We are renewing the dashboard of our small van and need a heater control panel for it. The driver sets air distribution, temperature and blower speed with three knobs, and cooling and recirculation with two buttons.

1. Volume is 150,000 a year. Works cost is at most €12, without cables and harness.
2. The face fits a dashboard opening of 228 x 74 mm. Behind it there is room for 250 x 110 mm. Mass is at most 450 g.
3. The dashboard has two seats for 4.2 mm tapping screws, 36 mm behind the panel's face and 41.5 mm below the opening's middle. Seen from the rear, they are 85 mm left and 40 mm right of centre. There is 45 mm of room behind the seats. Knobs stand out at most 25 mm.
4. The heater box comes with three push-pull cables: sheath 5 mm, core 1.5 mm, end pin 3.4 mm with a 4.5 mm head. Each drags with up to 20 N. They leave to the right, seen from the rear.
5. Distribution moves two cables together, by 35 to 50 mm and 15 to 20 mm. Temperature moves one by 30 to 50 mm.
6. Each sheath can be adjusted at fitting, then holds against 80 N.
7. Distribution has five settings within 200 degrees. Temperature has at least ten within 270 degrees. The blower has off and four speeds.
8. No knob needs more than 0.5 N m. Each survives 2 N m against its end.
9. The blower takes 20 A at 12 V; its resistors are in the air duct. It must not cut out between speeds. Life is 30,000 changes.
10. Each button latches, shows its state and switches a suppressed relay coil of 0.2 A.
11. Every setting can be read at night. The van dims by voltage, beside filament-lit instruments. A garage can change a lamp from behind without opening the panel.
12. Knobs pull off by hand, and the front stays on.
13. It works from -30 to 70 °C, in dust but no spray.

We mould, press, machine and assemble in house, and buy castings, springs, boards, electronics, cables, plating and fasteners.

The designer's answer:

**Two cables on half a turn**

I start with the distribution knob, because it does the most work. I aim for strokes of 42 and 17 mm. At 20 N each that is 20 x 59 = 1,180 N mm, and over half a turn it averages 1,180 / 3.14 = 376 N mm. No gearing gets below that. Even at the full 200 degrees the average is 338 N mm, so little is left of 0.5 N m for clicks and friction. The torque must therefore be as even as I can make it.

The simplest drive is a crank on the knob. For the shortest allowed stroke, 35 mm, its radius is 17.5 mm. It peaks at 350 N mm for one cable, and the first 45 degrees give only 15% of the stroke. A pinion and a toothed lever share the travel evenly. With 13 teeth driving a sector cut for 66, at module 1, half a turn swings the lever 35.5 degrees. A 69 mm arm then moves the cable 42 mm and costs 20 x 69 x 13/66 = 272 N mm.

A second gear for the short cable doesn't fit. On a 64 mm arm even 20 mm of stroke is only 18 degrees, which asks for 130 teeth and a radius of 65 mm in a body 72 mm high. So the knob's wheel carries a disc with a groove, and a pin on a second lever runs in it. The groove draws that lever round by 15.5 degrees, evenly over the half turn, for 20 x 64 x 15.5/180 = 110 N mm. It drives both ways and needs no return spring. Both levers share one post.

**Temperature in a low body**

Temperature gets 13 clicks, 20 degrees apart, 240 in all. A 13-tooth pinion drives a lever with teeth cut for 55, which swings 56.7 degrees; on a 40 mm arm the cable moves 37 mm. With outside teeth the axes would be 34 mm apart, and at the slant I use the lever's hub would reach 40 mm above the knob line, past the body's top at 37 mm. With inside teeth they are 21 mm apart and the hub stays within the body.

**Stems and clicks**

A hand forcing a knob puts 2 N m into its stem, which is 8 mm across with two unequal flats, so a knob fits one way only. I take just the 6.1 mm circle between the flats, less its 2.7 mm core: 2,000 / 42.8 = 47 MPa in shear. Acetal gives up at about 38 MPa. Glass-filled PBT bears roughly 70 at room temperature, so all three wheels are moulded in it.

Each wheel carries a sprung acetal plunger that rides on V ramps in the housing. The ramps run from crest to crest, so there is no flat to rest on between settings. The plunger's block also meets the end stops: 2,000 / 14 = 143 N on the distribution stop, or about 20 MPa at its root.

**Holding the cables**

Each lever ends in a keyhole. Its 2.2 mm slot passes the core but not the 3.4 mm pin, so the pin goes in with the core along the slot and is captive once the cable swings to its seat. The sheath lies in the plane of the core, in a V with teeth 2.5 mm apart, and slides to its setting before a clip presses it in. Screw clamps would add three screws to every panel. A plastic clip would relax at 70 °C. I choose a clip of C45 steel strip, formed soft, hardened to 46 HRC and coated with zinc flake. I estimate the grip at 100 N. With a frozen flap the sheath slips at that load, and must then be set again.

**Twenty amperes**

A bought 20 A rotary switch would take a large bite out of €12, and there is a circuit board for the buttons anyway. So the board carries ten silvered brass studs in two opposite arcs, and the blower's rotor turns a copper bridge over them. Two springs press it down with 4.5 N each and carry no current. Beside the rotor's key the bridge has 2 x 2.9 x 0.8 = 4.6 mm² of copper, so 4.3 A/mm². The flats of its shoes are 4.7 mm long and those of neighbouring contacts 2.25 mm apart, so a shoe reaches the next speed before it leaves the last.

**Light at 23 settings**

A light-emitting diode at each setting would keep its colour as the voltage drops, while the instruments beside it turn yellow. Three 1.2 W filament bulbs match them. They stand in holes of a clear polycarbonate plate, which sends a blade of light to each setting. Clear pipes in knobs and buttons carry light to their faces. Each bulb's holder twists out through a 15 mm opening at the rear.

A latched button stands at most 2.5 mm deeper, too little to read in the dark. So a diode on the board shines into its pipe while it is in, fed with the relay coil through 1 kΩ: (12 - 2) / 1,000 = 10 mA. It is amber, which needn't match the instruments, and 1.1 mm high, under a pipe that comes within 2.4 mm of the board. It is soldered, since 300,000 km at 40 km/h take 7,500 hours and a diode lasts tens of thousands.

**Housing and front**

The housing is a tray 226 x 72 x 34 mm with 2 mm walls, about 70 cm³ before its posts. In zinc that is about 470 g, over the whole mass limit. At 1 mm it would still take half, and need trimming and insulation. A pressed steel tray needs its posts and saddles added one by one. ABS gives posts, ramps, saddles and stops in one shot, with one slide from below and one from above. It also has three spare saddles, a spare boss and two ears.

The levers are PA6 with 30% glass. Those on the outside snap onto their posts and hold themselves. The PC-ABS fascia snaps on with eight tabs, whose square lands hold it when a knob is pulled, and its sleeves are the wheels' front bearings. Knobs and buttons are ABS. At 150,000 a year all of these earn hard tools. Suppliers make the springs and the circuit board to my drawings. I buy the switches, diodes, resistors, connectors, bulbs with holders, cables, screws and one circlip.

**Putting it together**

Plungers and springs go into their wheels first. The temperature and blower wheels enter from the front, then the bridge's springs and the bridge, then the board on two dowels and five screws. The distribution wheel enters from the rear and takes its circlip. The three levers follow, each timed to its drive. The buttons go on, then the fascia with its light guide, then knobs, light pipes and lamps. Cables and clips come last.

**Against the brief**

The change named under turning torque is still missing from the model below, and holds up its release.

- Cost: not costed; parts, tools and assembly must be added up against the €12 before release. Snapped levers, the switch on the board and the one-piece housing serve it.
- Size: met. The face is 225 x 71 mm. Over ribs and swinging levers the panel is 227 x 96 mm, with 40 mm behind the seats, and the knobs stand out 20 mm. The screw holes match the seats.
- Mass: about 370 g by estimate, to be weighed.
- Cables: met, with strokes of 42, 17 and 37 mm, leaving to the right.
- Sheath grip: adjustable; 100 N is an estimate and needs a pull test.
- Settings: met, with five in 180 degrees, 13 in 240, and off plus four speeds.
- Turning torque: **missed by distribution**. Its cables take 0.38 N m and the click about 0.12, and with friction I expect a peak near 0.7 N m greased, more when dry. That is the price of both strokes and a firm click in half a turn. Both levers must get shorter arms, for strokes of 36 and 16 mm, with the saddles realigned to the higher pins and still clear of the black lever, and the knob its full 200 degrees, which brings the cables down to 20 x 52 / 3.49 = 298 N mm. The other 0.2 N m must cover friction and a softer click, which a trial has to show; if it can't, I must ask the buyer for a higher limit. Temperature needs 0.19 + 0.12 = 0.31 N m before friction, and the blower less; both are to be tested.
- 2 N m at the ends: to be tested. The sums above clear the stems and the distribution stop only at room temperature. At 70 °C PBT loses over a third of its strength, which leaves the stems' 47 MPa no margin. Before release I must work out their full section and the ABS stop at that heat, and thicken what fails. The sums also don't cover the knobs' sockets or the plungers' blocks, which need their own.
- Blower: 20 A and the 30,000 changes are to be tested. Bridging between speeds is met.
- Buttons: met. The switches latch and are rated 0.3 A, for 0.2 A of coil and 0.01 A of diode. A latched button stays in, and its diode lights.
- Night reading: brightness is to be tested, also that of the buttons' diodes, which don't dim with the instruments.
- Lamps: met for the three bulbs, but one comes out only with distribution at one end, and another needs temperature at least two clicks off one end, so that the levers clear them. Missed by the buttons' two diodes: they are soldered to the board's front, so changing one means opening the panel. Their long life makes that rare but doesn't meet the need. It stays open: either the diodes move to holders that come out at the rear, or the buyer agrees to soldered ones, which I have yet to ask.
- Knob removal: I expect 30 to 51 N, depending on friction, and the fascia to hold more at the same friction; to be tested.
- Climate: to be tested. Nothing seals; the fascia's rim overlaps the housing's walls, but the back plate has openings that let dust in.

The distribution knob can also nod by about 0.9 mm at its face, from the play in its bearings.

design.py (build123d, millimetres) builds the pieces and their assembly, and ends with product, the parts list, where each made piece names the folder of its shop programs. Its other words: bodies: what moves as one, the first standing still; joins: how the copies of a body hold; joints: a tree, each at 0 in the pose drawn; holds_by: the pair that keeps a setting, or hand, or load; stops: copies that meet at the end of a range; couples: gears, screws, belts and cables; followers: pushed along until they touch; springs: their two ends; cables: drawn only; order: each copy with the way it comes from, and how far; show: about six seconds of the product at work; stands: false if it is held, hung or bolted down; mounted: what a wall, door or bench holds; pushed: stays until it is moved on; part_of: the larger machine; yearly: how many are made in a year; spec: the ratings, loads, sizes and flows of such a product. Part 1 of 2:

FILE: design.py
"""Three-knob heater control panel. Pieces are modelled with x right, y up and z toward the rear; z = 0 is the back plate."""
from math import acos, atan, atan2, cos, degrees, dist, pi, radians, sin, tan

from build123d import *

CUT = Mode.SUBTRACT


def polar(r, angle, about=(0, 0)):
    return (about[0] + r * cos(radians(angle)), about[1] + r * sin(radians(angle)))


def box(x0, y0, x1, y1):
    return [(x0, y0), (x1, y0), (x1, y1), (x0, y1)]


# Mouldings
WALL, RIB, DRAFT, PLAY, BARB = 2, 1.6, 0.6, 0.2, 0.5
SLOPE = tan(radians(DRAFT))

# Housing
HALF, TOP, BOTTOM, SIDE = 113, 37, -35, 2.4
DEPTH = 34
MIDDLE, ROOM_HALF = (TOP + BOTTOM) / 2, (TOP - BOTTOM) / 2 - WALL
EAR_TOP, EAR_TIP, EAR_ROOT, EAR_BARB_Y, EAR_BARB_T, EAR_BLEND = 50, 107, 102.5, 46.5, 2.5, 3
LUG_FOOT, LUG_T = -46, 3
LUGS = [[(-99, BOTTOM + 1), (-99, BOTTOM - 2), (-94, LUG_FOOT), (-79, LUG_FOOT), (-79, BOTTOM + 1)], box(34, LUG_FOOT, 46, BOTTOM + 1)]
LUG_HOLES, LUG_HOLE_D = [(-85, -40.5), (40, -40.5)], 4.5  # for the dashboard's ST4.2 screws
FIELDS = [[(SIDE - HALF, -2), (-86, -2), (-86, TOP - SIDE), (5.5 - HALF, TOP - SIDE), (SIDE - HALF, TOP - 5.5)], box(-92, BOTTOM + SIDE, -36, -16.5)]
FIELD_DEPTH, CORNER, CORNER_R, RAIL_R, RAIL_SPAN, RAIL_TOP = 7, (-109, 34), 8.5, 57, (238.5, 282.5), 4
HOOD, HOOD_R, HOOD_H = [(1 - HALF, 22.5), (1 - HALF, TOP - 1), (-88, TOP - 1)], 5, 20
WINDOWS = [box(-22.5, 25.5, -14, 34.5), box(38.5, 25, 46, 34.5), box(76, 31, 86, 34.5), box(23.5, 33.2, 33, 34.5),
           box(32, -13, 51.5, 5.5), box(95, -32.4, 110.4, 18), box(-33.5, -31, -26, -17.5), box(50.5, -31, 57.5, -27.5)]
NOTCHES = [[(-34.5, 31), (-26, 31), (-26, 39), (-39.5, 39)], [(48.5, 30.5), (59.5, 30.5), (63.5, 39), (48.5, 39)]]
TOP_TABS, LOW_TABS, TAB_W, CATCH_Z = (-79, -30, 54, 81), (-79, -30, 54, 100), 7, -19
TAB_BARB = 0.6
KEY_X, KEY_W = 37, 6  # a key in a notch of the rim locates the fascia lengthwise
SPARE_BOSS, SPARE_BORE, FAN_BORE, BOSS_H, TOP_BAR, TOP_BAR_H, LATCH_PAD = (62.5, -6), 4.9, 4.1, 13, (22, 25, 35.5, 32.5), 17, box(27.5, -6, 32, 1)
PIN, PIP, PADS = (57, 20.5), (-45, 1), [(-23.5, -3), (71.5, 16)]
RIBS = [  # from, to, height, set-back of the top edge at either end
    ((-25, 37), (-25, 16), 25, (0, 0)), ((-31, 17), (-24.5, 17), 24, (5, 0)),  # guard beside the black lever
    ((-113, -18.5), (-98, -23.5), 39, (0, 0)), ((-111.8, -7), (-111.8, -21.5), 40, (10, 0)), ((-99.5, -4), (-104, -21.5), 33, (15, 0)),
    ((-96.5, -13), (-99.5, -26), 40, (7, 0)), ((-94.5, -23), (-97.5, -33), 30, (7, 0)),  # spare saddle, left
    ((21.5, 24), (21.5, 38.5), 20, (0.5, 6)), ((36, 24), (36, 38.5), 20, (0.5, 6)), ((21.5, 36), (36, 36), 7, (0, 0)),  # spare saddle, top
    ((97.5, 21), (102, 32), 16, (0, 0)), ((99, 21), (103, 31), 29, (1, 0)), ((101, 29.5), (112.5, 26), 34, (0, 0)),
    ((98, 22), (111.5, 19.8), 15, (0, 0)), ((112, 10), (112, 29), 36, (13, 1)),  # spare saddle, right
    ((-7.5, -28.5), (-1.5, -28.5), 16, (0, 0)), ((13, -30), (30, -30), 6, (0, 0)),  # between the saddles
    ((-92.5, -34), (-92.5, -45.5), 6, (0, 1))]  # on the left lug

# Knob stations: axis, the angles at which the knob clicks, the face of the plate that carries the detent, and its side
KNOB_PITCH = 75
CAM, TEMP, FAN = (-KNOB_PITCH, 0), (0, 0), (KNOB_PITCH, 0)
CLICKS = CAM_CLICKS, TEMP_CLICKS, FAN_CLICKS = range(-180, 1, 45), range(-120, 121, 20), range(0, 121, 30)
POINTERS = [90 - (clicks[0] + clicks[-1]) / 2 for clicks in CLICKS]  # each points straight up in the middle of its range
AXES, DETENT_FACES = (CAM, TEMP, FAN), [(0, 1), (-WALL, -1), (-WALL, -1)]
GUARDS = [(SPARE_BOSS, 32.5, (42, 121), 7), (FAN, 17.3, (-75, 48), 14)]  # curved walls: centre, radius, span, height

# Gears
MODULE, PRESSURE, SHIFT, BACKLASH = 1, 20, 0.3, 0.2
FACE, TEMP_FACE = 7.5, 10  # the wide temperature teeth get their backlash from opposed drafts
PINION, GREY_TEETH, BLACK_TEETH = 13, 66, 55
PINION_TIP, PINION_ROOT = MODULE * (PINION / 2 + 1 + SHIFT), MODULE * (PINION / 2 - 1.25 + SHIFT)
GREY_ROOT, BLACK_ROOT = MODULE * (GREY_TEETH / 2 - 1.25 - SHIFT), MODULE * (BLACK_TEETH / 2 + 1.25 + SHIFT)
GREY_LINE, BLACK_LINE = 46.5, 64.5  # from each pinion to its lever's pivot
GREY_PIVOT = polar(MODULE * (GREY_TEETH + PINION) / 2, GREY_LINE, CAM)
BLACK_PIVOT = polar(MODULE * (BLACK_TEETH - PINION) / 2, BLACK_LINE, TEMP)

# Cam wheel
DISC_R, DISC_FACE, TUBE_R, TUBE_BORE, TUBE_TOP, TUBE_NECK, MOUTH = 22, 10, 5.3, 3.4, 36, 4.8, 0.8
CAM_JOURNAL, CAM_SLEEVE, CAM_FOOT, CORED_R = 4.9, 4.7, -19, 6.6
CIRCLIP_Z, CIRCLIP_GROOVE, CIRCLIP_D, CIRCLIP_T = CAM_FOOT - PLAY, 8, 16, 1  # DIN 6799 size 8, under the bearing's foot
RING_GROOVES = [(TUBE_TOP - 3, TUBE_NECK, 2), (CIRCLIP_Z, CIRCLIP_GROOVE / 2, CIRCLIP_T + 0.05)]  # top, radius, width
FOLLOWER_R, FOLLOWER_ANGLE, FOLLOWER_D, GROOVE_DEPTH, BLUE_SWING = 31, 200.5, 4.4, 2.8, 15.5

# Levers; an arm's outline is (along, across)
HUB_R, FORK_T, GREY_ARM, BLUE_ARM, BLACK_ARM, LEFT_ANGLE, BLACK_ANGLE = 9.2, 3, 69, 64, 40, 248, 237
POST_R, POST_BORE, POST_TOP, POST_FOOT, JOURNAL_END, LIP_Z, LIP_R = 7.2, 5.2, 17.8, -8, 4, 9.5, 3.8
GREY_FACE, GREY_BACK, SECTOR_Z, SECTOR_SPAN, LOOP_R, LOOP_W = 30, 21.8, 14.5, (183, 237.5), 45.1, 4.2
GREY_OUTLINE = [(0, -9.1), (61, -7.2), (65, -6.6), (65, 6.6), (61, 7.2), (0, 9.1)]
GREY_POCKET = [(0, -7.1), (61, -5.2), (63.5, -1), (62, 5.2), (0, 7.1)]
ZIGZAG, SPOKE_ANGLE, LOW_RIB = [(9, 7.5), (24, -7), (37.5, 6.5), (50.5, -6), (62, 5.5)], 204, ((-26, 7), (-15.5, -17))
SECTOR_TOP, SECTOR_POCKET = [(0, -1), (0, 8.5), (-34.5, 8), (-36, 6.5), (-36, -1)], [(-10, 0), (-7, 6.5), (-28.5, 6.3), (-28.5, 0)]
FRAME_WINDOW, FRAME_STEP, TIMING_ANGLE = box(-34.3, 2.2, -30.9, 6.3), box(-38, 0.7, -30.5, 10), 72
BLUE_Z, BLUE_OUTLINE = DISC_FACE + 0.3, [(0, -6), (BLUE_ARM, -5.5), (BLUE_ARM, 5.5), (45, 9), (0, HUB_R)]
BLUE_BOX_R, BLUE_BOX_SPAN = 28, (191, 261)  # ribbed box between its two arms
BLACK_FACE, FAN_Z, FAN_T, FAN_R, FAN_SPAN, WEB_R, WAIST = 22, 11.5, 9.5, 31.3, (184.5, 311), 16, (17, -10)
BLACK_HALF = [(0.9, 9.1), (BLACK_ARM, 5.4), (BLACK_ARM + 2.3, 4.6), (BLACK_ARM + 3.6, 2.2)]
BLACK_TIP, HUB_SLOT = [(28.5, -9), (32.5, 9), (50, 9), (50, -9)], (3.2, 5.3, -38, 38)
BORES = [(GREY_PIVOT, POST_BORE, POST_TOP, POST_FOOT), (CAM, CAM_JOURNAL + 0.05, 0, CAM_FOOT),  # centre, radius, from, to
         (FAN, FAN_BORE, BOSS_H, -WALL), (SPARE_BOSS, SPARE_BORE, BOSS_H, -WALL)]

# Detents: a sprung plunger in each wheel rides on a greased wall of V ramps
SPRING_SEATS, PLUNGER_ANGLES, CLICK_DEPTHS = (5.2, 8.4, 5.2), (180, 155, -5), (3.4, 1.9, 3)  # radius, angle from the pointer, crest to valley
CLICK_H, CREST_R, BULGE, HOLDER_HALF, STOP = 6, 0.5, 0.53, 5.6, (6.2, 4.5)
SPRING_D, SPRING_WIRE, SPRING_L = 3.6, 0.5, 11.5
NOSE_AT, NOSE_R, NOSE_SLOPE, LEAD_IN = 1.7, 1.2, 50, 0.8
SLIDER, SLIDER_TAIL, SLIDER_EAR = (5.9, 5.6), 7.6, (3.8, 1.5)

# Stems, knobs, buttons and fascia
FLANGE_Z, ROTOR_KEY, ROTOR_KEY_R = -WALL - CLICK_H, (11, 9), 2
ROTOR_JOURNAL = FAN_BORE - (BOSS_H + WALL) * SLOPE - PLAY / 2  # it runs in the narrow end of its drafted bore
JOURNAL_R, SHOULDER_Z, SEAT_Z, CORE_END = 4.2, -23.8, -29.3, -20.5
STEM_R, STEM_FLAT, STEM_BACK, STEM_END = 4, 3.2, 2.9, -52  # two unequal flats: a knob fits one way only
STEM_CATCH, TONGUE_ROOT = SEAT_Z - 2, SEAT_Z - 11
FRONT, RIM, RIM_H = -DEPTH - WALL, 1.4, 4
SLEEVE_R, WELL_R = 6.2, 6.7
KNOB_R, KNOB_Z, KNOB_FACE, KNOB_HUB, KNOB_EDGE = 17.5, FRONT - 0.8, -56, 6, 3
BUTTONS, BUTTON_SIZE, PUSH = [(-KNOB_PITCH / 2, 1.5), (KNOB_PITCH / 2, 1.5)], (18, 11), 2.5
BUTTON_FACE, BUTTON_GAP, BUTTON_RIM, BUTTON_EAR = FRONT - 3, 0.25, -27, 1.2

# Lighting
GUIDE_Z, GUIDE_FRONT, GUIDE_R, LAMP_ROOM = -23.5, -26.5, 27, 4
TICK_R, TICK, CONES = 17, (14, 1.6), (-5.2, 4.5)  # a tick's middle and size, and its two cones along it
TICKS = [Location(at, pointer + click) * Pos(TICK_R, 0) for at, clicks, pointer in zip(AXES, CLICKS, POINTERS) for click in clicks]
GUIDE_SCREWS = [(x, -20) for x, _ in AXES]
PIPE_W, PIPE_T, PIPE_L, PIPE_HEAD, PIPE_GRIP = 6, 2, 19, (7.2, 1), 4
POINTER_PLACE, TELLTALE_PLACE = Pos(10.2, 0, KNOB_FACE), Location((-5.6, 0, BUTTON_FACE), 90)
CHIP, DIODE, RESISTOR = (1.6, 3.2), (0, 1.1), (4.4, 0.6)  # size of both chips behind a tell-tale; each one's y from the button's middle, and its height

# Board and what it carries
BOARD_Z, BOARD_T, SHAFT_HOLE, PIN_ROOM = -13.5, 1.6, 15, 0.2
BOARD_FRONT = BOARD_Z - BOARD_T
BOARD_OUTLINE = [(60, -19.5), (72, -31.5), (109.5, -31.5), (109.5, 34.3), (68, 34.3), (68, 27.5), (-38, 27.5), (-54, 10), (-54, -19.5)]
SCREWS, SCREW_HOLE = [(-28, -12), (-30, 20), (27, -13), (88, -24), (105, 25)], 3.2
DOWELS, DOWEL_D = [(70, -23.5), (-40, 14)], 2.4
BULBS, BULB_OPENING, BULB_HOLE, KEYWAY = [(-45, -11), (31.5, 14), (90, 27)], 7.5, 8.5, (11.8, 3)  # keyhole for a B8.5d holder
STUD_RING, STUD_D, STUD_HEAD, STUD_H, STUD_L, STUD_EDGE, WIPER_ANGLE = 14, 2.5, 6, 1, 2.6, 0.5, -90
STUDS = [polar(STUD_RING, WIPER_ANGLE + side + click, FAN) for side in (0, 180) for click in FAN_CLICKS]
WIPER_T, SHOE, SHOE_H = 0.8, (2.4, 5), 0.6  # a shoe is longer than the gap between two contacts
WIPER_OUTLINE = [(side * x, side * y) for side in (1, -1) for x, y in ((7, -7.5), (18, -4.8), (18, 4.8), (7, 7.5))]
WIPER_Z, WIPER_SPRINGS, WIPER_WIRE, WIPER_SPRING_L = BOARD_Z + STUD_H + SHOE_H + WIPER_T, (-9, 9), 0.4, 7.5
BLOWER, BLOWER_SIZE, BLOWER_TOP, BLOWER_PLUG_TOP, BLOWER_PIN = (102, -7), (11, 48), 4, 18, 2.2
SIGNAL, SIGNAL_SIZE, SIGNAL_TOP, SIGNAL_PLUG_TOP, SIGNAL_PIN = (42, -4), (18, 16.5), 1, 10, 0.9
BLOWER_WAYS = [(0, 7.5 * (2.5 - k)) for k in range(6)]
SIGNAL_WAYS = [(2, 1 - 2.54 * k) for k in range(4)]
SWITCH, SWITCH_LEG, PLUNGER, PLUNGER_GRIP = 8.5, 5, (3, 2.4), 3
SWITCH_PEGS, SWITCH_PEG_D = [(2.8, 2.8), (-2.8, -2.8)], 0.9

# Bowden cables: grey, blue, black. A pin goes into its fork with the core in the slot, and is captive once it is turned.
SHEATH_D, CORE_D, PIN_D, SHANK_D, HEAD_H, PIN_L, FERRULE_D, FERRULE_L, SLOT_W = 5, 1.5, 4.5, 3.4, 1.2, 5.6, 1.8, 4.5, 2.2
CORE_DROP = FORK_T + 0.1 + FERRULE_D / 2
FORKS = [(GREY_PIVOT, GREY_ARM, LEFT_ANGLE, GREY_FACE, -1), (GREY_PIVOT, BLUE_ARM, LEFT_ANGLE, BLUE_Z, 1), (BLACK_PIVOT, BLACK_ARM, BLACK_ANGLE, BLACK_FACE, -1)]

# Saddles: each sheath lies in the plane of its core. Sections are (z, y) about the sheath; a clip's and a bar's are turned by its roll.
SEATS = [(x, y, z + inward * CORE_DROP) for (x, y), (*_, z, inward) in zip([(6, -36.5), (-15.5, -33.5), (37, -26)], FORKS)]
TILTS, ROLLS, CHEEK, SLIDE_REACH = (0, 0, -10), (32, 2, 32), 2.2, -45
TALL_CHEEK, LOW_CHEEK = [(-2, 10.4), (8, 4), (12, 1), (12, -4.6)], [(2, 10), (7, 5), (7, -4.6)]
BAR_HALF, BAR_TOP, BAR_FOOT = 7.1, 5, (4.3, 0.7)
VEE, BITES, BITE_PITCH, BITE_H = 35, 4, 2.5, 0.5  # a V seat with sharp teeth, which bite the sheath's cover wherever it is set
CLIP_T, CLIP_W, CLIP_R, TONGUE, CLIP_PRESS = 0.4, 10.5, 0.6, 3, 0.5
HOOK, CLIP_BACK = BAR_TOP + CLIP_T / 2, CLIP_PRESS - (SHEATH_D + CLIP_T) / 2  # two square hooks at one level; the back presses into the sheath
CLIP_HALF = [(5.2, HOOK), (8, HOOK), (8, -5.6), (2.2, CLIP_BACK)]
CLIP_LINE = [(8.6, 12.3), *CLIP_HALF, *[(-u, v) for u, v in CLIP_HALF[::-1]], (-7.6, 9.2)]
CLIP_PLACES = [Location(seat, tilt) * Rot(roll, 0, 0) * Plane((0, 0, 0), x_dir=(0, 0, 1), z_dir=(0, 1, 0)).location
               for seat, tilt, roll in zip(SEATS, TILTS, ROLLS)]


def prism(outline, z0, z1, draft=DRAFT):
    """A sketch, a face or a list of corners, extruded from z0 to z1; it narrows by the draft."""
    faces = [Face(Wire.make_polygon(outline))] if isinstance(outline, list) else outline.faces()
    solids = [Solid.extrude(Pos(0, 0, z0) * face, (0, 0, z1 - z0)) for face in faces]
    root = Plane((0, 0, z0), z_dir=(0, 0, z1 - z0))
    return [s.draft(s.faces() - s.faces().filter_by(Plane.XY), root, draft) if draft else s for s in solids]


def peg(r, z0, z1, at=(0, 0), draft=DRAFT):
    """A drafted round boss or core pin, of radius r at z0."""
    return Solid.make_cone(r, r - abs(z1 - z0) * tan(radians(draft)), abs(z1 - z0), Plane((*at, z0), z_dir=(0, 0, z1 - z0)))


def rod(r, z0, z1, at=(0, 0)):
    return Solid.make_cylinder(r, abs(z1 - z0), Plane((*at, min(z0, z1))))


def mouth(r, z, at=(0, 0)):
    """The chamfer of a bore that opens to the rear."""
    return peg(r + MOUTH, z, z - 2 * MOUTH, at, 45)


def rib(a, b, height, back=(0, 0)):
    along = (Vector(b) - Vector(a)).normalized()
    side, lean = Vector(-along.Y, along.X), height * SLOPE
    edges = [(Vector(a), Vector(b), side * (RIB / 2 + lean)),
             (Vector(*a, height) + along * (back[0] + lean), Vector(*b, height) - along * (back[1] + lean), side * RIB / 2)]
    return Solid.make_loft([Wire.make_polygon([p - w, q - w, q + w, p + w]) for p, q, w in edges], ruled=True)


def across(section, half, lean=(0, 0), tilt=0):
    """A (z, y) section drawn along x to both sides; lean drafts its ends along z and y, tilt slants it."""
    def corner(z, y, side):
        x = side * (half + SLOPE * (lean[0] * z + lean[1] * y))
        return (x, y / cos(radians(tilt)) + x * tan(radians(tilt)), z)
    return Solid.make_loft([Wire.make_polygon([corner(z, y, side) for z, y in section]) for side in (-1, 1)], ruled=True)


def band(r0, r1, start, end, about=(0, 0)):
    """The face between two arcs."""
    inner, outer = ([polar(r, a, about) for a in (start, (start + end) / 2, end)] for r in (r0, r1))
    return Face(Wire([Edge.make_line(inner[0], outer[0]), Edge.make_three_point_arc(*outer),
                      Edge.make_line(outer[2], inner[2]), Edge.make_three_point_arc(*inner[::-1])]))


def tooth(teeth, shift, root, tip, thinner=BACKLASH / 2):
    """One involute tooth on the x axis."""
    angle = radians(PRESSURE)
    base = MODULE * teeth / 2 * cos(angle)

    def flank(r):
        roll = acos(min(base / r, 1))
        return polar(r, degrees((pi / 2 + 2 * shift * tan(angle) - thinner / MODULE) / teeth + tan(angle) - angle - tan(roll) + roll))
    low = max(root, base)
    with BuildSketch() as s:
        with BuildLine():
            ThreePointArc(flank(low), flank((low + tip) / 2), flank(tip))
            Line(flank(tip), (flank(tip)[0], 0))
            Polyline(flank(low), flank(root - 0.3), (root - 0.4, 0))
            mirror(about=Plane.XZ)
        make_face()
    return s.sketch


def pinion(mesh, z, face, thinner, draft):
    with BuildSketch() as s:
        Circle(PINION_ROOT)
        with PolarLocations(0, PINION, mesh):
            add(tooth(PINION, SHIFT, PINION_ROOT, PINION_TIP, thinner))
    return prism(s, z, z + face, draft)


def rolled(u, v, roll):
    """A point of a clip's or a bar's section as (z, y)."""
    return tuple(Vector(u, v).rotate(Axis.Z, -roll))[:2]


def saddle_gap(cable):
    return CLIP_W / 2 + 0.8 + 10 * abs(sin(radians(TILTS[cable])))


def saddle_block(cable):
    """Two cheeks, and the web that braces them against the cable's pull."""
    z, tilt, gap = -SEATS[cable][2], TILTS[cable], saddle_gap(cable)
    top, web = (a + b for a, b in zip(rolled(-BAR_HALF, BAR_TOP, ROLLS[cable]), (-4, WALL)))
    block = across([(z, 13), *(TALL_CHEEK, LOW_CHEEK, TALL_CHEEK)[cable], (z, -5.2)], gap + CHEEK, (-1, 0), tilt)
    pocket = across([(z, 18), (z, web + 0.3), (top, web), (top + 0.3, -9), (14, -9), (14, 18)], gap - PLAY, (1, 0), tilt)
    return Pos(SEATS[cable]) * (block - pocket)


def saddle_hollows(cable):
    """The room under a saddle's bar, and the notch in its cheeks; the blue sheath's notch runs on through the grey saddle."""
    z, tilt, roll, gap, r = -SEATS[cable][2], TILTS[cable], ROLLS[cable], saddle_gap(cable), SHEATH_D / 2 + 0.4
    fore, aft = (rolled(side * BAR_HALF, BAR_TOP, roll) for side in (-1, 1))
    room = [(z - 0.6, SLIDE_REACH), (z, fore[1]), fore, rolled(0, BAR_TOP - 1, roll), aft, (13, aft[1]), (13.5, SLIDE_REACH)]
    step = (SEATS[0][0] - SEATS[1][0]) / 2 * (cable == 1)
    notch = across([(-r - 0.55, SLIDE_REACH), (-r, r), (r, r), (r + 0.55, SLIDE_REACH)], step + gap + 2 * CHEEK, tilt=tilt)
    return [Pos(SEATS[cable]) * s for s in (across(room, gap + PLAY, (0, -1), tilt), Pos(step, 0) * notch)]

def saddle_bar(cable):
    """The bar that the clip hooks over, with its toothed V seat."""
    tilt, roll, half, vee = TILTS[cable], ROLLS[cable], saddle_gap(cable) + CHEEK / 2, radians(VEE)

    def seat(x, depth):
        flank = [((SHEATH_D / 2 + depth - v * sin(vee)) / cos(vee), v) for v in (0, SHEATH_D / 2 + 0.6)]
        corners = [rolled(u, v, roll) for u, v in flank + [(-u, v) for u, v in flank[::-1]]]
        return Wire.make_polygon([(x, y / cos(radians(tilt)) + x * tan(radians(tilt)), z) for z, y in corners])
    teeth = [seat((k - BITES) * BITE_PITCH / 2, BITE_H * (1 - k % 2)) for k in range(2 * BITES + 1)]
    section = [(BAR_HALF, BAR_TOP), (-BAR_HALF, BAR_TOP), (-BAR_FOOT[0], BAR_FOOT[1]), BAR_FOOT]
    bar = across([rolled(u, v, roll) for u, v in section], half, tilt=tilt)
    return Pos(SEATS[cable]) * (bar - Solid.make_loft([seat(-half - 1, BITE_H), *teeth, seat(half + 1, BITE_H)], ruled=True))


def valley(station):
    """The radius at the foot of a detent's ramps, where the plunger's nose lies on two of them."""
    nose, half_pitch = SPRING_SEATS[station] + SPRING_L + NOSE_AT, radians(CLICKS[station].step / 2)
    slope = atan(CLICK_DEPTHS[station] * (4 * BULGE - 1) / half_pitch / (nose + NOSE_R))
    return nose + NOSE_R / cos(slope)

def crest(station):
    return valley(station) - CLICK_DEPTHS[station]


def click_wall(station):
    """Ramps from crest to crest, so that a knob falls into a click from anywhere; at each end a stop."""
    clicks, half, foot, top = CLICKS[station], CLICKS[station].step / 2, valley(station), crest(station)
    ends = [(clicks[0], -1), (clicks[-1], 1)]
    with BuildSketch() as s:
        with BuildLine():
            for click in clicks:
                for side in (-half, half):
                    ThreePointArc(polar(foot, click), polar(foot - BULGE * (foot - top), click + side / 2), polar(top, click + side))
            for click, hand in ends:
                Polyline(polar(top, click + hand * half), polar(top + 1, click + hand * 30), polar(foot + WALL, click + hand * 30))
            ThreePointArc(*[polar(foot + WALL, angle) for angle in (clicks[0] - 30, (clicks[0] + clicks[-1]) / 2, clicks[-1] + 30)])
        make_face()
        fillet([v for v in s.vertices() if any(dist((v.X, v.Y), polar(top, click + half)) < 0.01 for click in clicks[:-1])], CREST_R)
        with Locations(*[Rot(0, 0, click) * Pos(top - 2, hand * (HOLDER_HALF + STOP[1] / 2)) for click, hand in ends]):
            Rectangle(*STOP)
    floor, side = DETENT_FACES[station]
    return prism(Location(AXES[station], POINTERS[station] + PLUNGER_ANGLES[station]) * s.sketch, floor, floor + side * (CLICK_H - 2 * PLAY))


def rear_cores():
    """Catches for the fascia's tabs, and through holes, which the rear half of the mould forms."""
    half = TAB_W / 2 + 0.7
    grooves = [box(x - half, BOTTOM + 1.2, x + half, BOTTOM + 5) for x in LOW_TABS] + [box(x - half, TOP - 5, x + half, TOP - 1.2) for x in TOP_TABS[::3]]
    return [s for outline in NOTCHES + grooves for s in prism(outline, 0, CATCH_Z)] + [peg(r, z0, z1, at) for at, r, z0, z1 in BORES]


def front_cores():
    """Hollows of the middle post and of the top saddle's bar, which the front half of the mould forms."""
    x0, y0, x1, y1 = TOP_BAR
    return [peg(POST_BORE, FLANGE_Z, LIP_Z, BLACK_PIVOT), *prism(box(x0 + RIB, y0 + RIB, x1 - RIB, y1 - RIB), -WALL, TOP_BAR_H - WALL)]


def make_housing():
    with BuildPart() as housing:
        # tray and ears: the left ear is hollow from the rear, the right one from the front
        side = [(HALF, BOTTOM), (HALF, EAR_TOP), (EAR_TIP, EAR_TOP), (EAR_ROOT, TOP)]
        with BuildSketch() as s:
            Polygon(*side, *[(-x, y) for x, y in side[::-1]], align=None)
            fillet([v for v in s.vertices() if abs(v.Y - TOP) < PLAY], EAR_BLEND)
        add(prism(s, 0, -DEPTH))
        add(prism(box(WALL - HALF, BOTTOM + WALL, HALF - WALL, TOP - WALL), -DEPTH, -WALL), mode=CUT)
        ear = [(HALF - RIB, TOP), (HALF - RIB, EAR_TOP - RIB), (EAR_TIP + 1.2, EAR_TOP - RIB), (EAR_ROOT + 1.8, TOP)]
        add(prism([(-x, y) for x, y in ear], 0, WALL - DEPTH) + prism(ear, -DEPTH, -WALL), mode=CUT)
        barb = [(EAR_TIP - 2.5, EAR_BARB_Y), (EAR_TIP, EAR_BARB_Y), (EAR_TIP + 0.6, EAR_TOP - 0.6), (EAR_TIP - 0.5, EAR_TOP - 0.6)]
        for hand in (-1, 1):
            add(prism([(hand * x, y) for x, y in barb], -DEPTH, EAR_BARB_T - DEPTH, 0))
        add(prism(box(KEY_X - KEY_W / 2 - 0.1, BOTTOM - 1, KEY_X + KEY_W / 2 + 0.1, BOTTOM + 3), -DEPTH, 3 - DEPTH, 0), mode=CUT)
        # mounting lugs
        for lug, hole in zip(LUGS, LUG_HOLES):
            add(prism(lug, 0, -LUG_T, 0))
            add(rod(LUG_HOLE_D / 2, 0, -LUG_T, hole), mode=CUT)
        # sunken fields round the cam wheel, with the corner pocket and the rail
        with BuildSketch() as fields:
            for field in FIELDS:
                Polygon(*field, align=None)
            for at, r in ((CAM, DISC_R), (BULBS[0], BULB_OPENING + WALL)):
                with Locations(at):
                    Circle(r, mode=CUT)
        with BuildSketch() as s:
            offset(fields.sketch, WALL - 0.1, kind=Kind.INTERSECTION)
        add(prism(s, 0, -FIELD_DEPTH - WALL))
        add(prism(fields, 0, -FIELD_DEPTH), mode=CUT)
        add(prism(band(CORNER_R, CORNER_R + WALL, 256, 368, CORNER), -FIELD_DEPTH, 0))
        add(rod(4, -FIELD_DEPTH, 1 - FIELD_DEPTH, (CORNER[0] + 1, CORNER[1] - 1.5)))
        add(prism(band(RAIL_R, RAIL_R + WALL, *RAIL_SPAN, GREY_PIVOT), -FIELD_DEPTH, RAIL_TOP))
        # corner hood, guard walls, spare saddles
        with BuildSketch() as s:
            with BuildLine():
                FilletPolyline(*HOOD, radius=HOOD_R)
                offset(amount=WALL / 2, side=Side.BOTH)
            make_face()
        add(prism(s, 0, HOOD_H))
        for at, r, span, height in GUARDS:
            add(prism(band(r, r + WALL, *span, at), 0, height))
        add([rib(*sizes) for sizes in RIBS] + prism(box(*TOP_BAR), 0, TOP_BAR_H))
        # posts, bosses, pips and pads
        add([peg(POST_R, 0, POST_TOP, GREY_PIVOT), peg(POST_R, 0, POST_FOOT, GREY_PIVOT), peg(POST_R, 0, LIP_Z + WALL, BLACK_PIVOT)])
        add([peg(7.5, 0, BOSS_H, SPARE_BOSS), peg(7, 0, BOSS_H, FAN), peg(CAM_JOURNAL + WALL, 0, CAM_FOOT, CAM)])
        add([peg(8.7, 0, 1.8, SPARE_BOSS, 45), peg(9.5, 0, 3, FAN, 45)])
        add([peg(1.8, 0, 10, PIN), peg(1.5, 0, 3, PIP), rod(3, 0, 0.6, PIP), *[rod(5.2, 0, 0.6, at) for at in PADS], *prism(LATCH_PAD, 0, 1.2, 0)])
        add([rod(0.7, 8.5, 10, PIN), rod(LIP_R, LIP_Z, LIP_Z + WALL, BLACK_PIVOT), rod(PINION_TIP + 0.4, 0, -WALL, TEMP)], mode=CUT)
        # lamp wells, screw bosses and the linings of the notches
        add([peg(BULB_OPENING + 1.8, 0, BOARD_Z + PLAY, at) for at in BULBS] + [peg(3.3, 0, BOARD_Z, at) for at in SCREWS])
        add([peg(1.2, BOARD_Z, -WALL - 1, at) for at in SCREWS], mode=CUT)
        # two dowels locate the board; the second is a diamond, which leaves the length free
        add([peg(2, 0, BOARD_Z, at) for at in DOWELS] + [rod(DOWEL_D / 2, BOARD_Z, BOARD_FRONT - 1, DOWELS[0])])
        add(prism([polar(r, 90 * k, DOWELS[1]) for k, r in enumerate((0.8, DOWEL_D / 2) * 2)], BOARD_Z, BOARD_FRONT - 1, 0))
        with BuildSketch() as s:
            for notch in NOTCHES:
                Polygon(*notch, align=None)
            offset(amount=1.8, kind=Kind.INTERSECTION)
            Rectangle(2 * HALF, 2 * (TOP - 1), mode=Mode.INTERSECT)
        add(prism(s, 0, CATCH_Z))
        add([s for station in range(3) for s in click_wall(station)])
        add(prism(band(valley(1) + 1, valley(1) + 4, 14, 34, TEMP), -WALL, FLANGE_Z + 2 * PLAY))  # ties the middle wall to a lamp well
        # cable saddles
        add([saddle_block(cable) for cable in range(3)])
        add([s for cable in range(3) for s in saddle_hollows(cable)], mode=CUT)
        add([saddle_bar(cable) for cable in range(3)])
        # openings
        with BuildSketch() as s:
            for window in WINDOWS:
                Polygon(*window, align=None)
            with Locations(*BULBS):
                Circle(BULB_OPENING + 0.1)
        add(prism(s, BOARD_Z, 0), mode=CUT)
        add(rear_cores(), mode=CUT)
        add(mouth(SPARE_BORE, BOSS_H, SPARE_BOSS), mode=CUT)
        add(front_cores(), mode=CUT)
    return housing.part


def fork(cable):
    """The eye for a cable pin's shank, with a slot that only the core passes, and the recess for its head."""
    _, arm, angle, z, inward = FORKS[cable]
    tip = polar(arm, angle)
    with BuildSketch() as eye:
        with Locations(Location(tip, angle)):
            Circle(SHANK_D / 2 + 0.1)
            Rectangle(7, SLOT_W, align=(Align.MIN, Align.CENTER))
    return [*prism(eye, z, z + inward * FORK_T, 0), rod(PIN_D / 2 + 0.7, z, z + inward * (HEAD_H + 0.1), tip)]


def hub_bore(top):
    """A lever's running fit on its post."""
    return peg(POST_R + 0.12, PLAY, top)


def grey_hollows():
    """The loop's opening, the step of the corner frame, and the journal's bore."""
    with BuildSketch() as s:
        add(band(GREY_ROOT, LOOP_R, SECTOR_SPAN[0] - 0.2, SECTOR_SPAN[1] + 2.5))
        fillet(s.vertices().sort_by(Axis.X)[0], TUBE_R)
        with Locations(Rot(0, 0, LEFT_ANGLE)):
            Polygon(*GREY_OUTLINE, align=None, mode=CUT)
    return [*prism(s, GREY_FACE, SECTOR_Z + FACE), *prism(FRAME_STEP, GREY_FACE, GREY_FACE - 4), peg(3.8, POST_TOP + PLAY + WALL, JOURNAL_END)]


def make_grey_lever():
    floor, cup, arm, pitch = GREY_BACK + 1.8, POST_TOP + PLAY + WALL, Rot(0, 0, LEFT_ANGLE), 360 / GREY_TEETH
    start, end = SECTOR_SPAN
    with BuildPart() as lever:
        # arm, sector and hub
        with BuildSketch() as s:
            with Locations(arm):
                Polygon(*GREY_OUTLINE, align=None)
            add(band(5, GREY_ROOT + PLAY, start - 5, end + 2.5))
            Polygon(*SECTOR_TOP, align=None)
        add(prism(s, GREY_FACE, GREY_BACK) + [peg(HUB_R, GREY_FACE, POST_TOP + PLAY)])
        # loop and fork
        with BuildSketch() as s:
            outer = LOOP_R + LOOP_W
            add(band(GREY_ROOT - 1, outer, start - 3.7, end + 5.5))
            fillet(s.vertices().sort_by(Axis.X)[0], TUBE_R + LOOP_W)
            Polygon(polar(outer - 0.1, end - 15), polar(outer - 2, end - 15), polar(outer - 2, end + 5.5), polar(outer + 4.7, end + 3.5), align=None)
            with Locations(arm * Pos(GREY_ARM, 0)):
                Polygon((-5, -6.7), (0, -5.9), (0, 5.9), (-5, 6.7), align=None)
                Circle(5.9)
        add(prism(s, GREY_FACE, GREY_FACE - FORK_T, 0))
        # pockets between the ribs
        with BuildSketch() as s:
            add(band(HUB_R, GREY_ROOT - WALL, start - 11, end))
            Polygon(*SECTOR_POCKET, align=None)
            with Locations(arm):
                Polygon(*GREY_OUTLINE, align=None, mode=CUT)
                Polygon(*GREY_POCKET, align=None)
            Circle(HUB_R + 0.3, mode=CUT)
            zigzag = [(arm * Pos(p)).position for p in ZIGZAG]
            for a, b in [*zip(zigzag, zigzag[1:]), (polar(HUB_R + WALL, SPOKE_ANGLE), polar(GREY_ROOT, SPOKE_ANGLE))]:
                SlotArc(Edge.make_line(a, b), 1.3, mode=CUT)
        add(prism(s, GREY_FACE, floor) + prism(FRAME_WINDOW, GREY_BACK, GREY_FACE), mode=CUT)
        add(Pos(0, 0, floor) * rib(*LOW_RIB, 3))
        # cup with its timing rib; under it a hollow journal
        add(peg(HUB_R - 1.7, GREY_FACE, cup), mode=CUT)
        add(Pos(0, 0, cup) * rib(polar(3.9, TIMING_ANGLE), polar(HUB_R - 1, TIMING_ANGLE), GREY_FACE - cup))
        add(peg(POST_BORE - 0.12, POST_TOP + PLAY, JOURNAL_END))
        add(fork(0) + grey_hollows(), mode=CUT)
        # two hooks that snap under the post
        z = POST_FOOT - PLAY
        with PolarLocations(0, 2):
            add(across([(JOURNAL_END, 3.3), (JOURNAL_END, 4.7), (z, 4.6), (z, 5.4), (z - 0.6, 5.4), (z - 3, 4.6), (z - 3, 3.5)], 1.4, (1, 0)))
        # teeth
        with BuildSketch() as s:
            add(band(GREY_ROOT - WALL, GREY_ROOT, start, end))
            with PolarLocations(0, 9, 180 + GREY_LINE - 7.5 * pitch, 9 * pitch):
                add(tooth(GREY_TEETH, -SHIFT, GREY_ROOT, GREY_ROOT + 2.25 * MODULE))
        add(prism(s, SECTOR_Z, SECTOR_Z + FACE, 0))
    return lever.part


def make_blue_lever():
    follower = polar(FOLLOWER_R, FOLLOWER_ANGLE)
    with BuildPart() as lever:
        with BuildSketch() as s:
            with Locations(Rot(0, 0, LEFT_ANGLE)):
                Polygon(*BLUE_OUTLINE, align=None)
            with Locations(Rot(0, 0, FOLLOWER_ANGLE)):  # follower arm
                Polygon((0, -8), (BLUE_BOX_R - 1, -5), (FOLLOWER_R, -2.4), (FOLLOWER_R, 2.4), (BLUE_BOX_R - 1, 5), (0, 8), align=None)
            add(band(5, BLUE_BOX_R + PLAY, *BLUE_BOX_SPAN))
            for at, r in (((0, 0), HUB_R + PLAY), (polar(BLUE_ARM, LEFT_ANGLE), 5.5), (follower, 2.4)):
                with Locations(at):
                    Circle(r)
        add(prism(s, BLUE_Z + FORK_T, BLUE_Z, 1))
        start, end = BLUE_BOX_SPAN
        with BuildSketch() as s:  # a rim and three spokes
            add(band(BLUE_BOX_R - RIB, BLUE_BOX_R, start + 0.5, end - 0.5))
            for angle in (start + 3.5, (start + end) / 2, end - 3.5):
                with Locations(Rot(0, 0, angle)):
                    Rectangle(BLUE_BOX_R - RIB / 2, RIB, align=(Align.MIN, Align.CENTER))
        add(prism(s, BLUE_Z + FORK_T, POST_TOP - PLAY))
        add([peg(HUB_R + 0.1, BLUE_Z, PLAY), peg(HUB_R + PLAY, BLUE_Z + FORK_T, POST_TOP)])
        add(rod(FOLLOWER_D / 2, BLUE_Z, DISC_FACE - GROOVE_DEPTH + 0.3, follower))
        add([hub_bore(POST_TOP), *fork(1)], mode=CUT)
    return lever.part


def black_relief():
    """Room under the black lever's fork for the cable pin's shank and core."""
    return Rot(0, 0, BLACK_ANGLE) * prism(box(BLACK_ARM - 7, -HUB_R, BLACK_ARM + 8, HUB_R), FAN_Z, BLACK_FACE - FORK_T)[0]

def make_black_lever():
    arm, pitch, mesh, cap = Rot(0, 0, BLACK_ANGLE), 360 / BLACK_TEETH, 180 + BLACK_LINE, BLACK_FACE - WALL
    start, end = FAN_SPAN
    with BuildPart() as lever:
        # open fan: a rim and two spokes, and a web round the hub that clears the pinion
        with BuildSketch() as s:
            add(band(BLACK_ROOT, FAN_R, start, end))
            Polygon(polar(FAN_R - 0.1, start), polar(BLACK_ROOT + 0.5, start + 4.5), polar(6.4, 125), polar(8.8, 118), align=None)
            Polygon(polar(FAN_R - 0.1, end), polar(7, end), polar(7, end - 19), polar(FAN_R - 0.5, end - 4.2), align=None)
        add(prism(s, FAN_Z, FAN_Z - FAN_T) + prism(s, FAN_Z, FAN_Z + RIB))
        with BuildSketch() as s:
            add(band(5, WEB_R, start - 13.5, end - 3))
            Polygon((0, 0), polar(8, 125), polar(WEB_R, start - 13.5), align=None)
        add(prism(s, FAN_Z, FAN_Z + RIB, 0))
        # inner teeth
        with BuildSketch() as s:
            add(band(BLACK_ROOT - 2.15 * MODULE, BLACK_ROOT + 0.5, mesh - 6 * pitch, mesh + 6 * pitch))
            with PolarLocations(0, 13, mesh - 6 * pitch, 13 * pitch):
                add(tooth(BLACK_TEETH, SHIFT, BLACK_ROOT - 2.3 * MODULE, BLACK_ROOT + 0.01, 0), mode=CUT)
        add(prism(s, FAN_Z, FAN_Z - FAN_T))
        # arm: a channel with a waist
        with BuildSketch() as outline:
            Circle(HUB_R)
            with Locations(arm):
                Polygon(*[(a, -b) for a, b in BLACK_HALF], *BLACK_HALF[::-1], align=None)
            with Locations(arm * Pos(WAIST)):
                Circle(5.2, mode=CUT)
        add(prism(outline, FAN_Z, BLACK_FACE) + [peg(HUB_R, FAN_Z, PLAY)])
        with BuildSketch() as s:
            offset(outline.sketch, -RIB, kind=Kind.INTERSECTION)
            Circle(HUB_R + PLAY, mode=CUT)
            with Locations(arm):
                Polygon(*BLACK_TIP, align=None, mode=CUT)
        add(prism(s, BLACK_FACE, FAN_Z + WALL) + [black_relief()], mode=CUT)
        add(fork(2) + [hub_bore(cap)], mode=CUT)
        # three slots in the hub; under them three hooks that snap under the post's lip
        with PolarLocations(0, 3, BLACK_ANGLE):
            add(prism(band(*HUB_SLOT), BLACK_FACE, cap, 0), mode=CUT)
        z, r = LIP_Z - PLAY, HUB_SLOT[0]
        with PolarLocations(0, 3, BLACK_ANGLE - 90):
            add(across([(cap, r - 1.3), (cap, r), (z, r + 0.1), (z, LIP_R + BARB), (z - 0.6, LIP_R + BARB), (z - 2.8, r - 0.1), (z - 2.8, r - 1.1)], 1.3, (1, 0)))
    return lever.part


# The three wheels on the knobs are modelled with the knob's pointer on +x. Their bearings, teeth and groove are greased.
def plunger_holder(station):
    """A radial block on a wheel, and its pocket, whose shoulders keep the sprung plunger in by its ears."""
    (floor, side), seat, end = DETENT_FACES[station], SPRING_SEATS[station], crest(station) - 0.4
    ear, half, shoulder = SLIDER_EAR[0] + PLAY, SLIDER[0] / 2 + PLAY, seat + SPRING_L - SLIDER_TAIL + SLIDER_EAR[1] + 0.3
    with BuildSketch() as block:
        Circle(end)
        Polygon(*box(4, -HOLDER_HALF, end + 1, HOLDER_HALF), align=None, mode=Mode.INTERSECT)
    pocket = [(seat, ear), (shoulder, ear), (shoulder, half), (end + 1, half)]
    roof, turn = floor + side * CLICK_H, Rot(0, 0, PLUNGER_ANGLES[station])
    return turn * prism(block, roof, floor + side * PLAY)[0], turn * prism(pocket + [(x, -y) for x, y in pocket[::-1]], floor + side * PLAY, roof)[0]

def make_detent_plunger():
    x, y, tip, slope = SLIDER[0] / 2, SLIDER[1] / 2, NOSE_AT + NOSE_R, radians(NOSE_SLOPE)
    apex = NOSE_AT + NOSE_R / cos(slope)
    with BuildPart() as plunger:
        with BuildSketch(Plane.XZ) as s:
            Polygon((0, apex), (-apex / tan(slope) - 1, -tan(slope)), (-4, -SLIDER_TAIL), (4, -SLIDER_TAIL), (apex / tan(slope) + 1, -tan(slope)), align=None)
            fillet(s.vertices().sort_by(Axis.Y)[-1], NOSE_R)
        extrude(amount=y + 1, both=True)
        add(prism(box(-x, -y, x, y), -SLIDER_TAIL, apex), mode=Mode.INTERSECT)
        for hand in (-1, 1):  # lead-ins, which ride over the edge of the wall
            add(across([(tip + LEAD_IN, hand * (y - 2 * LEAD_IN)), (tip + LEAD_IN, hand * (y + 1)), (tip - LEAD_IN - 1, hand * (y + 1))], 4), mode=CUT)
        add(prism(box(-SLIDER_EAR[0], 0.3 - y, SLIDER_EAR[0], y - 0.3), -SLIDER_TAIL, SLIDER_EAR[1] - SLIDER_TAIL, 0))
        add(peg(SPRING_D / 2 + 0.16, -SLIDER_TAIL, 0), mode=CUT)
    return plunger.part


def knob_seat(play, end):
    """The two-flat seat between a stem and its knob."""
    with BuildSketch() as s:
        Circle(STEM_R + play)
        Polygon(*box(-STEM_BACK - play, -KNOB_HUB, STEM_FLAT + play, KNOB_HUB), align=None, mode=Mode.INTERSECT)
    return prism(s, SEAT_Z, end)[0]


def knob_end():
    """A wheel's front journal and its stem, with a barb whose two ramps let the knob on and, at a firm pull, off."""
    low, high = STEM_FLAT - 0.1, STEM_FLAT + BARB
    with BuildPart() as part:
        add([rod(JOURNAL_R, SHOULDER_Z, SEAT_Z), knob_seat(0, STEM_END)])
        add(Rot(0, 0, -90) * across([(STEM_CATCH, low), (STEM_CATCH - 0.6, high), (STEM_CATCH - 1, high), (STEM_CATCH - 3, low)], 1.5))
    return part.part


def stem_core():
    return peg(1.6, STEM_END, CORE_END)


def make_cam_wheel():
    travel, teeth_z, half = -CAM_CLICKS[0], SECTOR_Z - 0.5, FOLLOWER_D / 2 + 0.1
    swing = {t: BLUE_SWING * t / travel for t in range(-4, travel + 5, 4)}
    path = Edge.make_spline([(Vector(polar(FOLLOWER_R, FOLLOWER_ANGLE + a, GREY_PIVOT)) - Vector(CAM)).rotate(Axis.Z, t - POINTERS[0]) for t, a in swing.items()])
    with BuildPart() as wheel:
        add([peg(DISC_R, CLICK_H, DISC_FACE), peg(PINION_TIP + 0.15, DISC_FACE, teeth_z, draft=1), *pinion(GREY_LINE - POINTERS[0], teeth_z, FACE, BACKLASH / 2, 0)])
        add(peg(TUBE_R + 0.15, teeth_z + FACE, TUBE_TOP, draft=1))
        chamfer(wheel.edges().sort_by(Axis.Z)[-1], 0.4)
        # the groove draws the follower inward evenly over the knob's whole travel
        with BuildSketch() as s:
            with BuildLine():
                left, right = (Spline([path @ (k / 24) + (path % (k / 24)).rotate(Axis.Z, side) * half for k in range(25)]) for side in (90, -90))
                for end, out in ((0, -half), (1, half)):
                    ThreePointArc(left @ end, path @ end + (path % end) * out, right @ end)
            make_face()
        add(prism(s, DISC_FACE, DISC_FACE - GROOVE_DEPTH, 0), mode=CUT)
        # plunger holder, thrust ring, and the journal with its spring seat
        block, pocket = plunger_holder(0)
        add([block, peg(CORED_R + RIB, CLICK_H, PLAY)])
        add([pocket, peg(CORED_R, PLAY, teeth_z - WALL)], mode=CUT)
        add([peg(CAM_JOURNAL + 0.05, teeth_z - WALL, SEAT_Z), knob_end()])
        add(Rot(0, 0, PLUNGER_ANGLES[0]) * prism(box(4, -2, SPRING_SEATS[0] + 0.1, 2), teeth_z - WALL, PLAY)[0])
        for z, r, width in RING_GROOVES:
            with BuildSketch(Plane.XY.offset(z)):
                Circle(r + WALL)
                Circle(r, mode=CUT)
            extrude(amount=-width, mode=CUT)
        add([peg(TUBE_BORE, TUBE_TOP, CORE_END + WALL), mouth(TUBE_BORE, TUBE_TOP), stem_core()], mode=CUT)
    return wheel.part


def make_temperature_shaft():
    teeth_z, journal = FAN_Z - 0.5 - TEMP_FACE, PINION_TIP + 0.3
    block, pocket = plunger_holder(1)
    with BuildPart() as shaft:
        add([rod(crest(1), FLANGE_Z, FLANGE_Z - WALL), block, peg(journal + RIB, FLANGE_Z, -WALL - PLAY), rod(journal, -WALL - PLAY, teeth_z)])
        add(pinion(180 + BLACK_LINE - POINTERS[1], teeth_z, TEMP_FACE, 0, DRAFT))
        add([pocket, peg(CORED_R + 0.1, FLANGE_Z - WALL, teeth_z - WALL)], mode=CUT)
        add([peg(5.3, teeth_z - WALL, SHOULDER_Z), knob_end()])
        add([peg(3.1, teeth_z + TEMP_FACE, CORE_END + WALL), stem_core()], mode=CUT)
    return shaft.part


def make_blower_rotor():
    block, pocket = plunger_holder(2)
    springs = [polar(r, WIPER_ANGLE - POINTERS[2]) for r in WIPER_SPRINGS]
    with BuildPart() as rotor:
        add([rod(crest(2), FLANGE_Z, FLANGE_Z - WALL), block, peg(SPRING_SEATS[2] - 0.1, FLANGE_Z, -WALL - PLAY), peg(ROTOR_JOURNAL, -WALL - PLAY, 3)])
        with BuildSketch() as s:  # a bar that houses the wiper's springs
            SlotArc(Edge.make_line(*springs), SPRING_D + 2.8)
        add(prism(s, FLANGE_Z, -WALL - 2 * PLAY))
        with BuildSketch() as s:  # an oblong key drives the wiper, which fits it only lengthwise
            RectangleRounded(*ROTOR_KEY, ROTOR_KEY_R, rotation=WIPER_ANGLE - POINTERS[2])
        add(prism(s, FLANGE_Z - WALL, SHOULDER_Z) + [knob_end()])
        add([peg(SPRING_D / 2 + PLAY, FLANGE_Z - WALL, WIPER_Z + WIPER_SPRING_L, at) for at in springs], mode=CUT)
        add([pocket, peg(2.6, 3, CORE_END + WALL), stem_core()], mode=CUT)
    return rotor.part


def strip(line, t, r, width):
    """Sheet of thickness t, bent along a line in XZ with the inside radius r."""
    with BuildPart() as part:
        with BuildLine(Plane.XZ) as path:
            FilletPolyline(*line, radius=r + t / 2)
        with BuildSketch(Plane(path.wire() @ 0, x_dir=(0, 1, 0), z_dir=path.wire() % 0)):
            Rectangle(width, t)
        sweep()
    return part.part


def make_wiper():  # a stiff copper bridge that slides in contact grease
    with BuildPart() as wiper:
        with BuildSketch() as s:
            Polygon(*WIPER_OUTLINE, align=None)
            fillet(s.vertices(), WALL)
            RectangleRounded(ROTOR_KEY[0] + PLAY, ROTOR_KEY[1] + PLAY, 1.5, mode=CUT)
        extrude(amount=WIPER_T)
        for z, mode in ((WIPER_T, Mode.ADD), (0, CUT)):  # two embossed shoes, ramped all round
            with BuildSketch(Plane.XY.offset(z)), GridLocations(2 * STUD_RING, 0, 2, 1):
                SlotOverall(SHOE[1] + 2 * SHOE_H, SHOE[0] + 2 * SHOE_H, rotation=90)
            extrude(amount=SHOE_H, taper=45, mode=mode)
        fillet([e for face in wiper.faces().group_by(Axis.Z)[-1] for e in face.edges()], WIPER_T / 2)
    return wiper.part


def make_contact():
    with BuildPart() as contact:
        add([rod(STUD_HEAD / 2, 0, STUD_H), rod(STUD_D / 2, 0, -STUD_L)])
        fillet(contact.edges().sort_by(Axis.Z)[-1], STUD_EDGE)
    return contact.part


def make_sheath_clip():
    tip, kink = (Vector(u, 0, v) for u, v in CLIP_LINE[:2])
    with BuildPart() as clip:
        add(strip(CLIP_LINE, CLIP_T, CLIP_R, CLIP_W))
        with BuildSketch(Plane(tip, x_dir=kink - tip, z_dir=(kink - tip).cross(Vector(0, 1, 0)))):  # rounds the tongue
            with BuildLine():
                arc = ThreePointArc((TONGUE, -CLIP_W / 2), (0, 0), (TONGUE, CLIP_W / 2))
                Polyline(arc @ 1, (TONGUE, CLIP_W), (-1, CLIP_W), (-1, -CLIP_W), (TONGUE, -CLIP_W), arc @ 0)
            make_face()
        extrude(amount=CLIP_T, both=True, mode=CUT)
    return clip.part


def make_circuit_board():
    holes = [(STUDS, STUD_D + PIN_ROOM), (SCREWS, SCREW_HOLE), ([TEMP, FAN], SHAFT_HOLE), (BULBS, BULB_HOLE), (DOWELS, DOWEL_D + 0.1),
             ([Vector(at) + Vector(way) for at in BUTTONS for way in SWITCH_PEGS], SWITCH_PEG_D + PIN_ROOM),
             ([Vector(BLOWER) + Vector(at) for at in BLOWER_WAYS], BLOWER_PIN + PIN_ROOM),
             ([Vector(SIGNAL) + Vector(at) for at in SIGNAL_WAYS], SIGNAL_PIN + PIN_ROOM)]
    with BuildPart() as board:
        with BuildSketch() as s:
            Polygon(*BOARD_OUTLINE, align=None)
            fillet(s.vertices(), 1)
            for places, d in holes:
                with Locations(*places):
                    Circle(d / 2, mode=CUT)
            with Locations(*BULBS):
                RectangleRounded(*KEYWAY, 0.6, mode=CUT)
        extrude(amount=BOARD_T)
    return board.part


def fascia_wells():
    """The well for each knob's hub, and behind it the shaft's greased front bearing."""
    floor, bores = SEAT_Z + 0.5, (CAM_SLEEVE, JOURNAL_R + PLAY / 2, JOURNAL_R + PLAY / 2)  # radii at the narrow end
    return [s for at, r in zip(AXES, bores) for s in (peg(WELL_R, FRONT, floor, at), peg(r, SHOULDER_Z - PLAY, floor, at, -DRAFT))]


def button_bores():
    with BuildSketch() as s, Locations(*BUTTONS):
        RectangleRounded(BUTTON_SIZE[0] + 2 * BUTTON_GAP, BUTTON_SIZE[1] + 2 * BUTTON_GAP, 2 + BUTTON_GAP)
    return prism(s, BUTTON_RIM - BUTTON_EAR - PLAY, FRONT)


def make_fascia():
    tabs = [Location((x, MIDDLE), angle) for row, angle in ((TOP_TABS, 0), (LOW_TABS, 180)) for x in row]
    with BuildPart() as fascia:
        with BuildSketch(Plane.XY.offset(FRONT)):
            with Locations((0, MIDDLE)):
                RectangleRounded(2 * HALF - 1, TOP - BOTTOM - 1, 2)
            with Locations(*TICKS):  # a window for the lit tick of each click
                RectangleRounded(TICK[0] + 0.6, TICK[1] + 0.6, 0.3, mode=CUT)
        extrude(amount=WALL)
        chamfer(fascia.faces().sort_by(Axis.Z)[0].outer_wire().edges(), 0.6)
        with BuildSketch() as s:  # a rim inside the housing's walls, and the key
            with Locations((0, MIDDLE)):
                RectangleRounded(2 * (HALF - WALL - 0.6), 2 * (ROOM_HALF - 0.1), 3)
                RectangleRounded(2 * (HALF - WALL - 0.6 - RIM), 2 * (ROOM_HALF - 0.1 - RIM), 3 - RIM, mode=CUT)
            with Locations(*[tab * Pos(0, ROOM_HALF) for tab in tabs]):
                Rectangle(TAB_W + 3, 6, mode=CUT)
        add(prism(s, -DEPTH, RIM_H - DEPTH) + prism(box(KEY_X - KEY_W / 2, BOTTOM + 0.8, KEY_X + KEY_W / 2, BOTTOM + 3), -DEPTH, 2.5 - DEPTH, 0))
        # bearing sleeves, bosses for the light guide, and the buttons' guides
        add([s for at in AXES for s in (peg(WELL_R + RIB, -DEPTH, GUIDE_FRONT, at), rod(SLEEVE_R, GUIDE_FRONT, SHOULDER_Z - PLAY, at))])
        add([peg(3, -DEPTH, GUIDE_FRONT, at) for at in GUIDE_SCREWS])
        with BuildSketch() as s, Locations(*BUTTONS):
            RectangleRounded(BUTTON_SIZE[0] + 2 * RIB, BUTTON_SIZE[1] + 2 * RIB, 2 + RIB)
        add(prism(s, -DEPTH, BUTTON_RIM - BUTTON_EAR - PLAY))
        add([*fascia_wells(), *button_bores(), *[peg(1.2, GUIDE_FRONT, -DEPTH, at) for at in GUIDE_SCREWS]], mode=CUT)
        # eight tabs: a ramp at each barb's root draws it onto the housing, and a square land holds it when a knob is pulled
        y, z = ROOM_HALF - 0.1, CATCH_Z + 0.2
        barb = [(z - 2 * PLAY, y - PLAY), (z, y + PLAY), (z, y + TAB_BARB), (z + 0.5, y + TAB_BARB)]
        tab = [(-DEPTH, y), *barb, (z + 2.6, y - 0.6), (z + 2.6, y - 1.6), (-DEPTH, y - 1.8)]
        with Locations(*tabs):
            add(across(tab, TAB_W / 2 - 0.3, (-1, 0)))
    return fascia.part
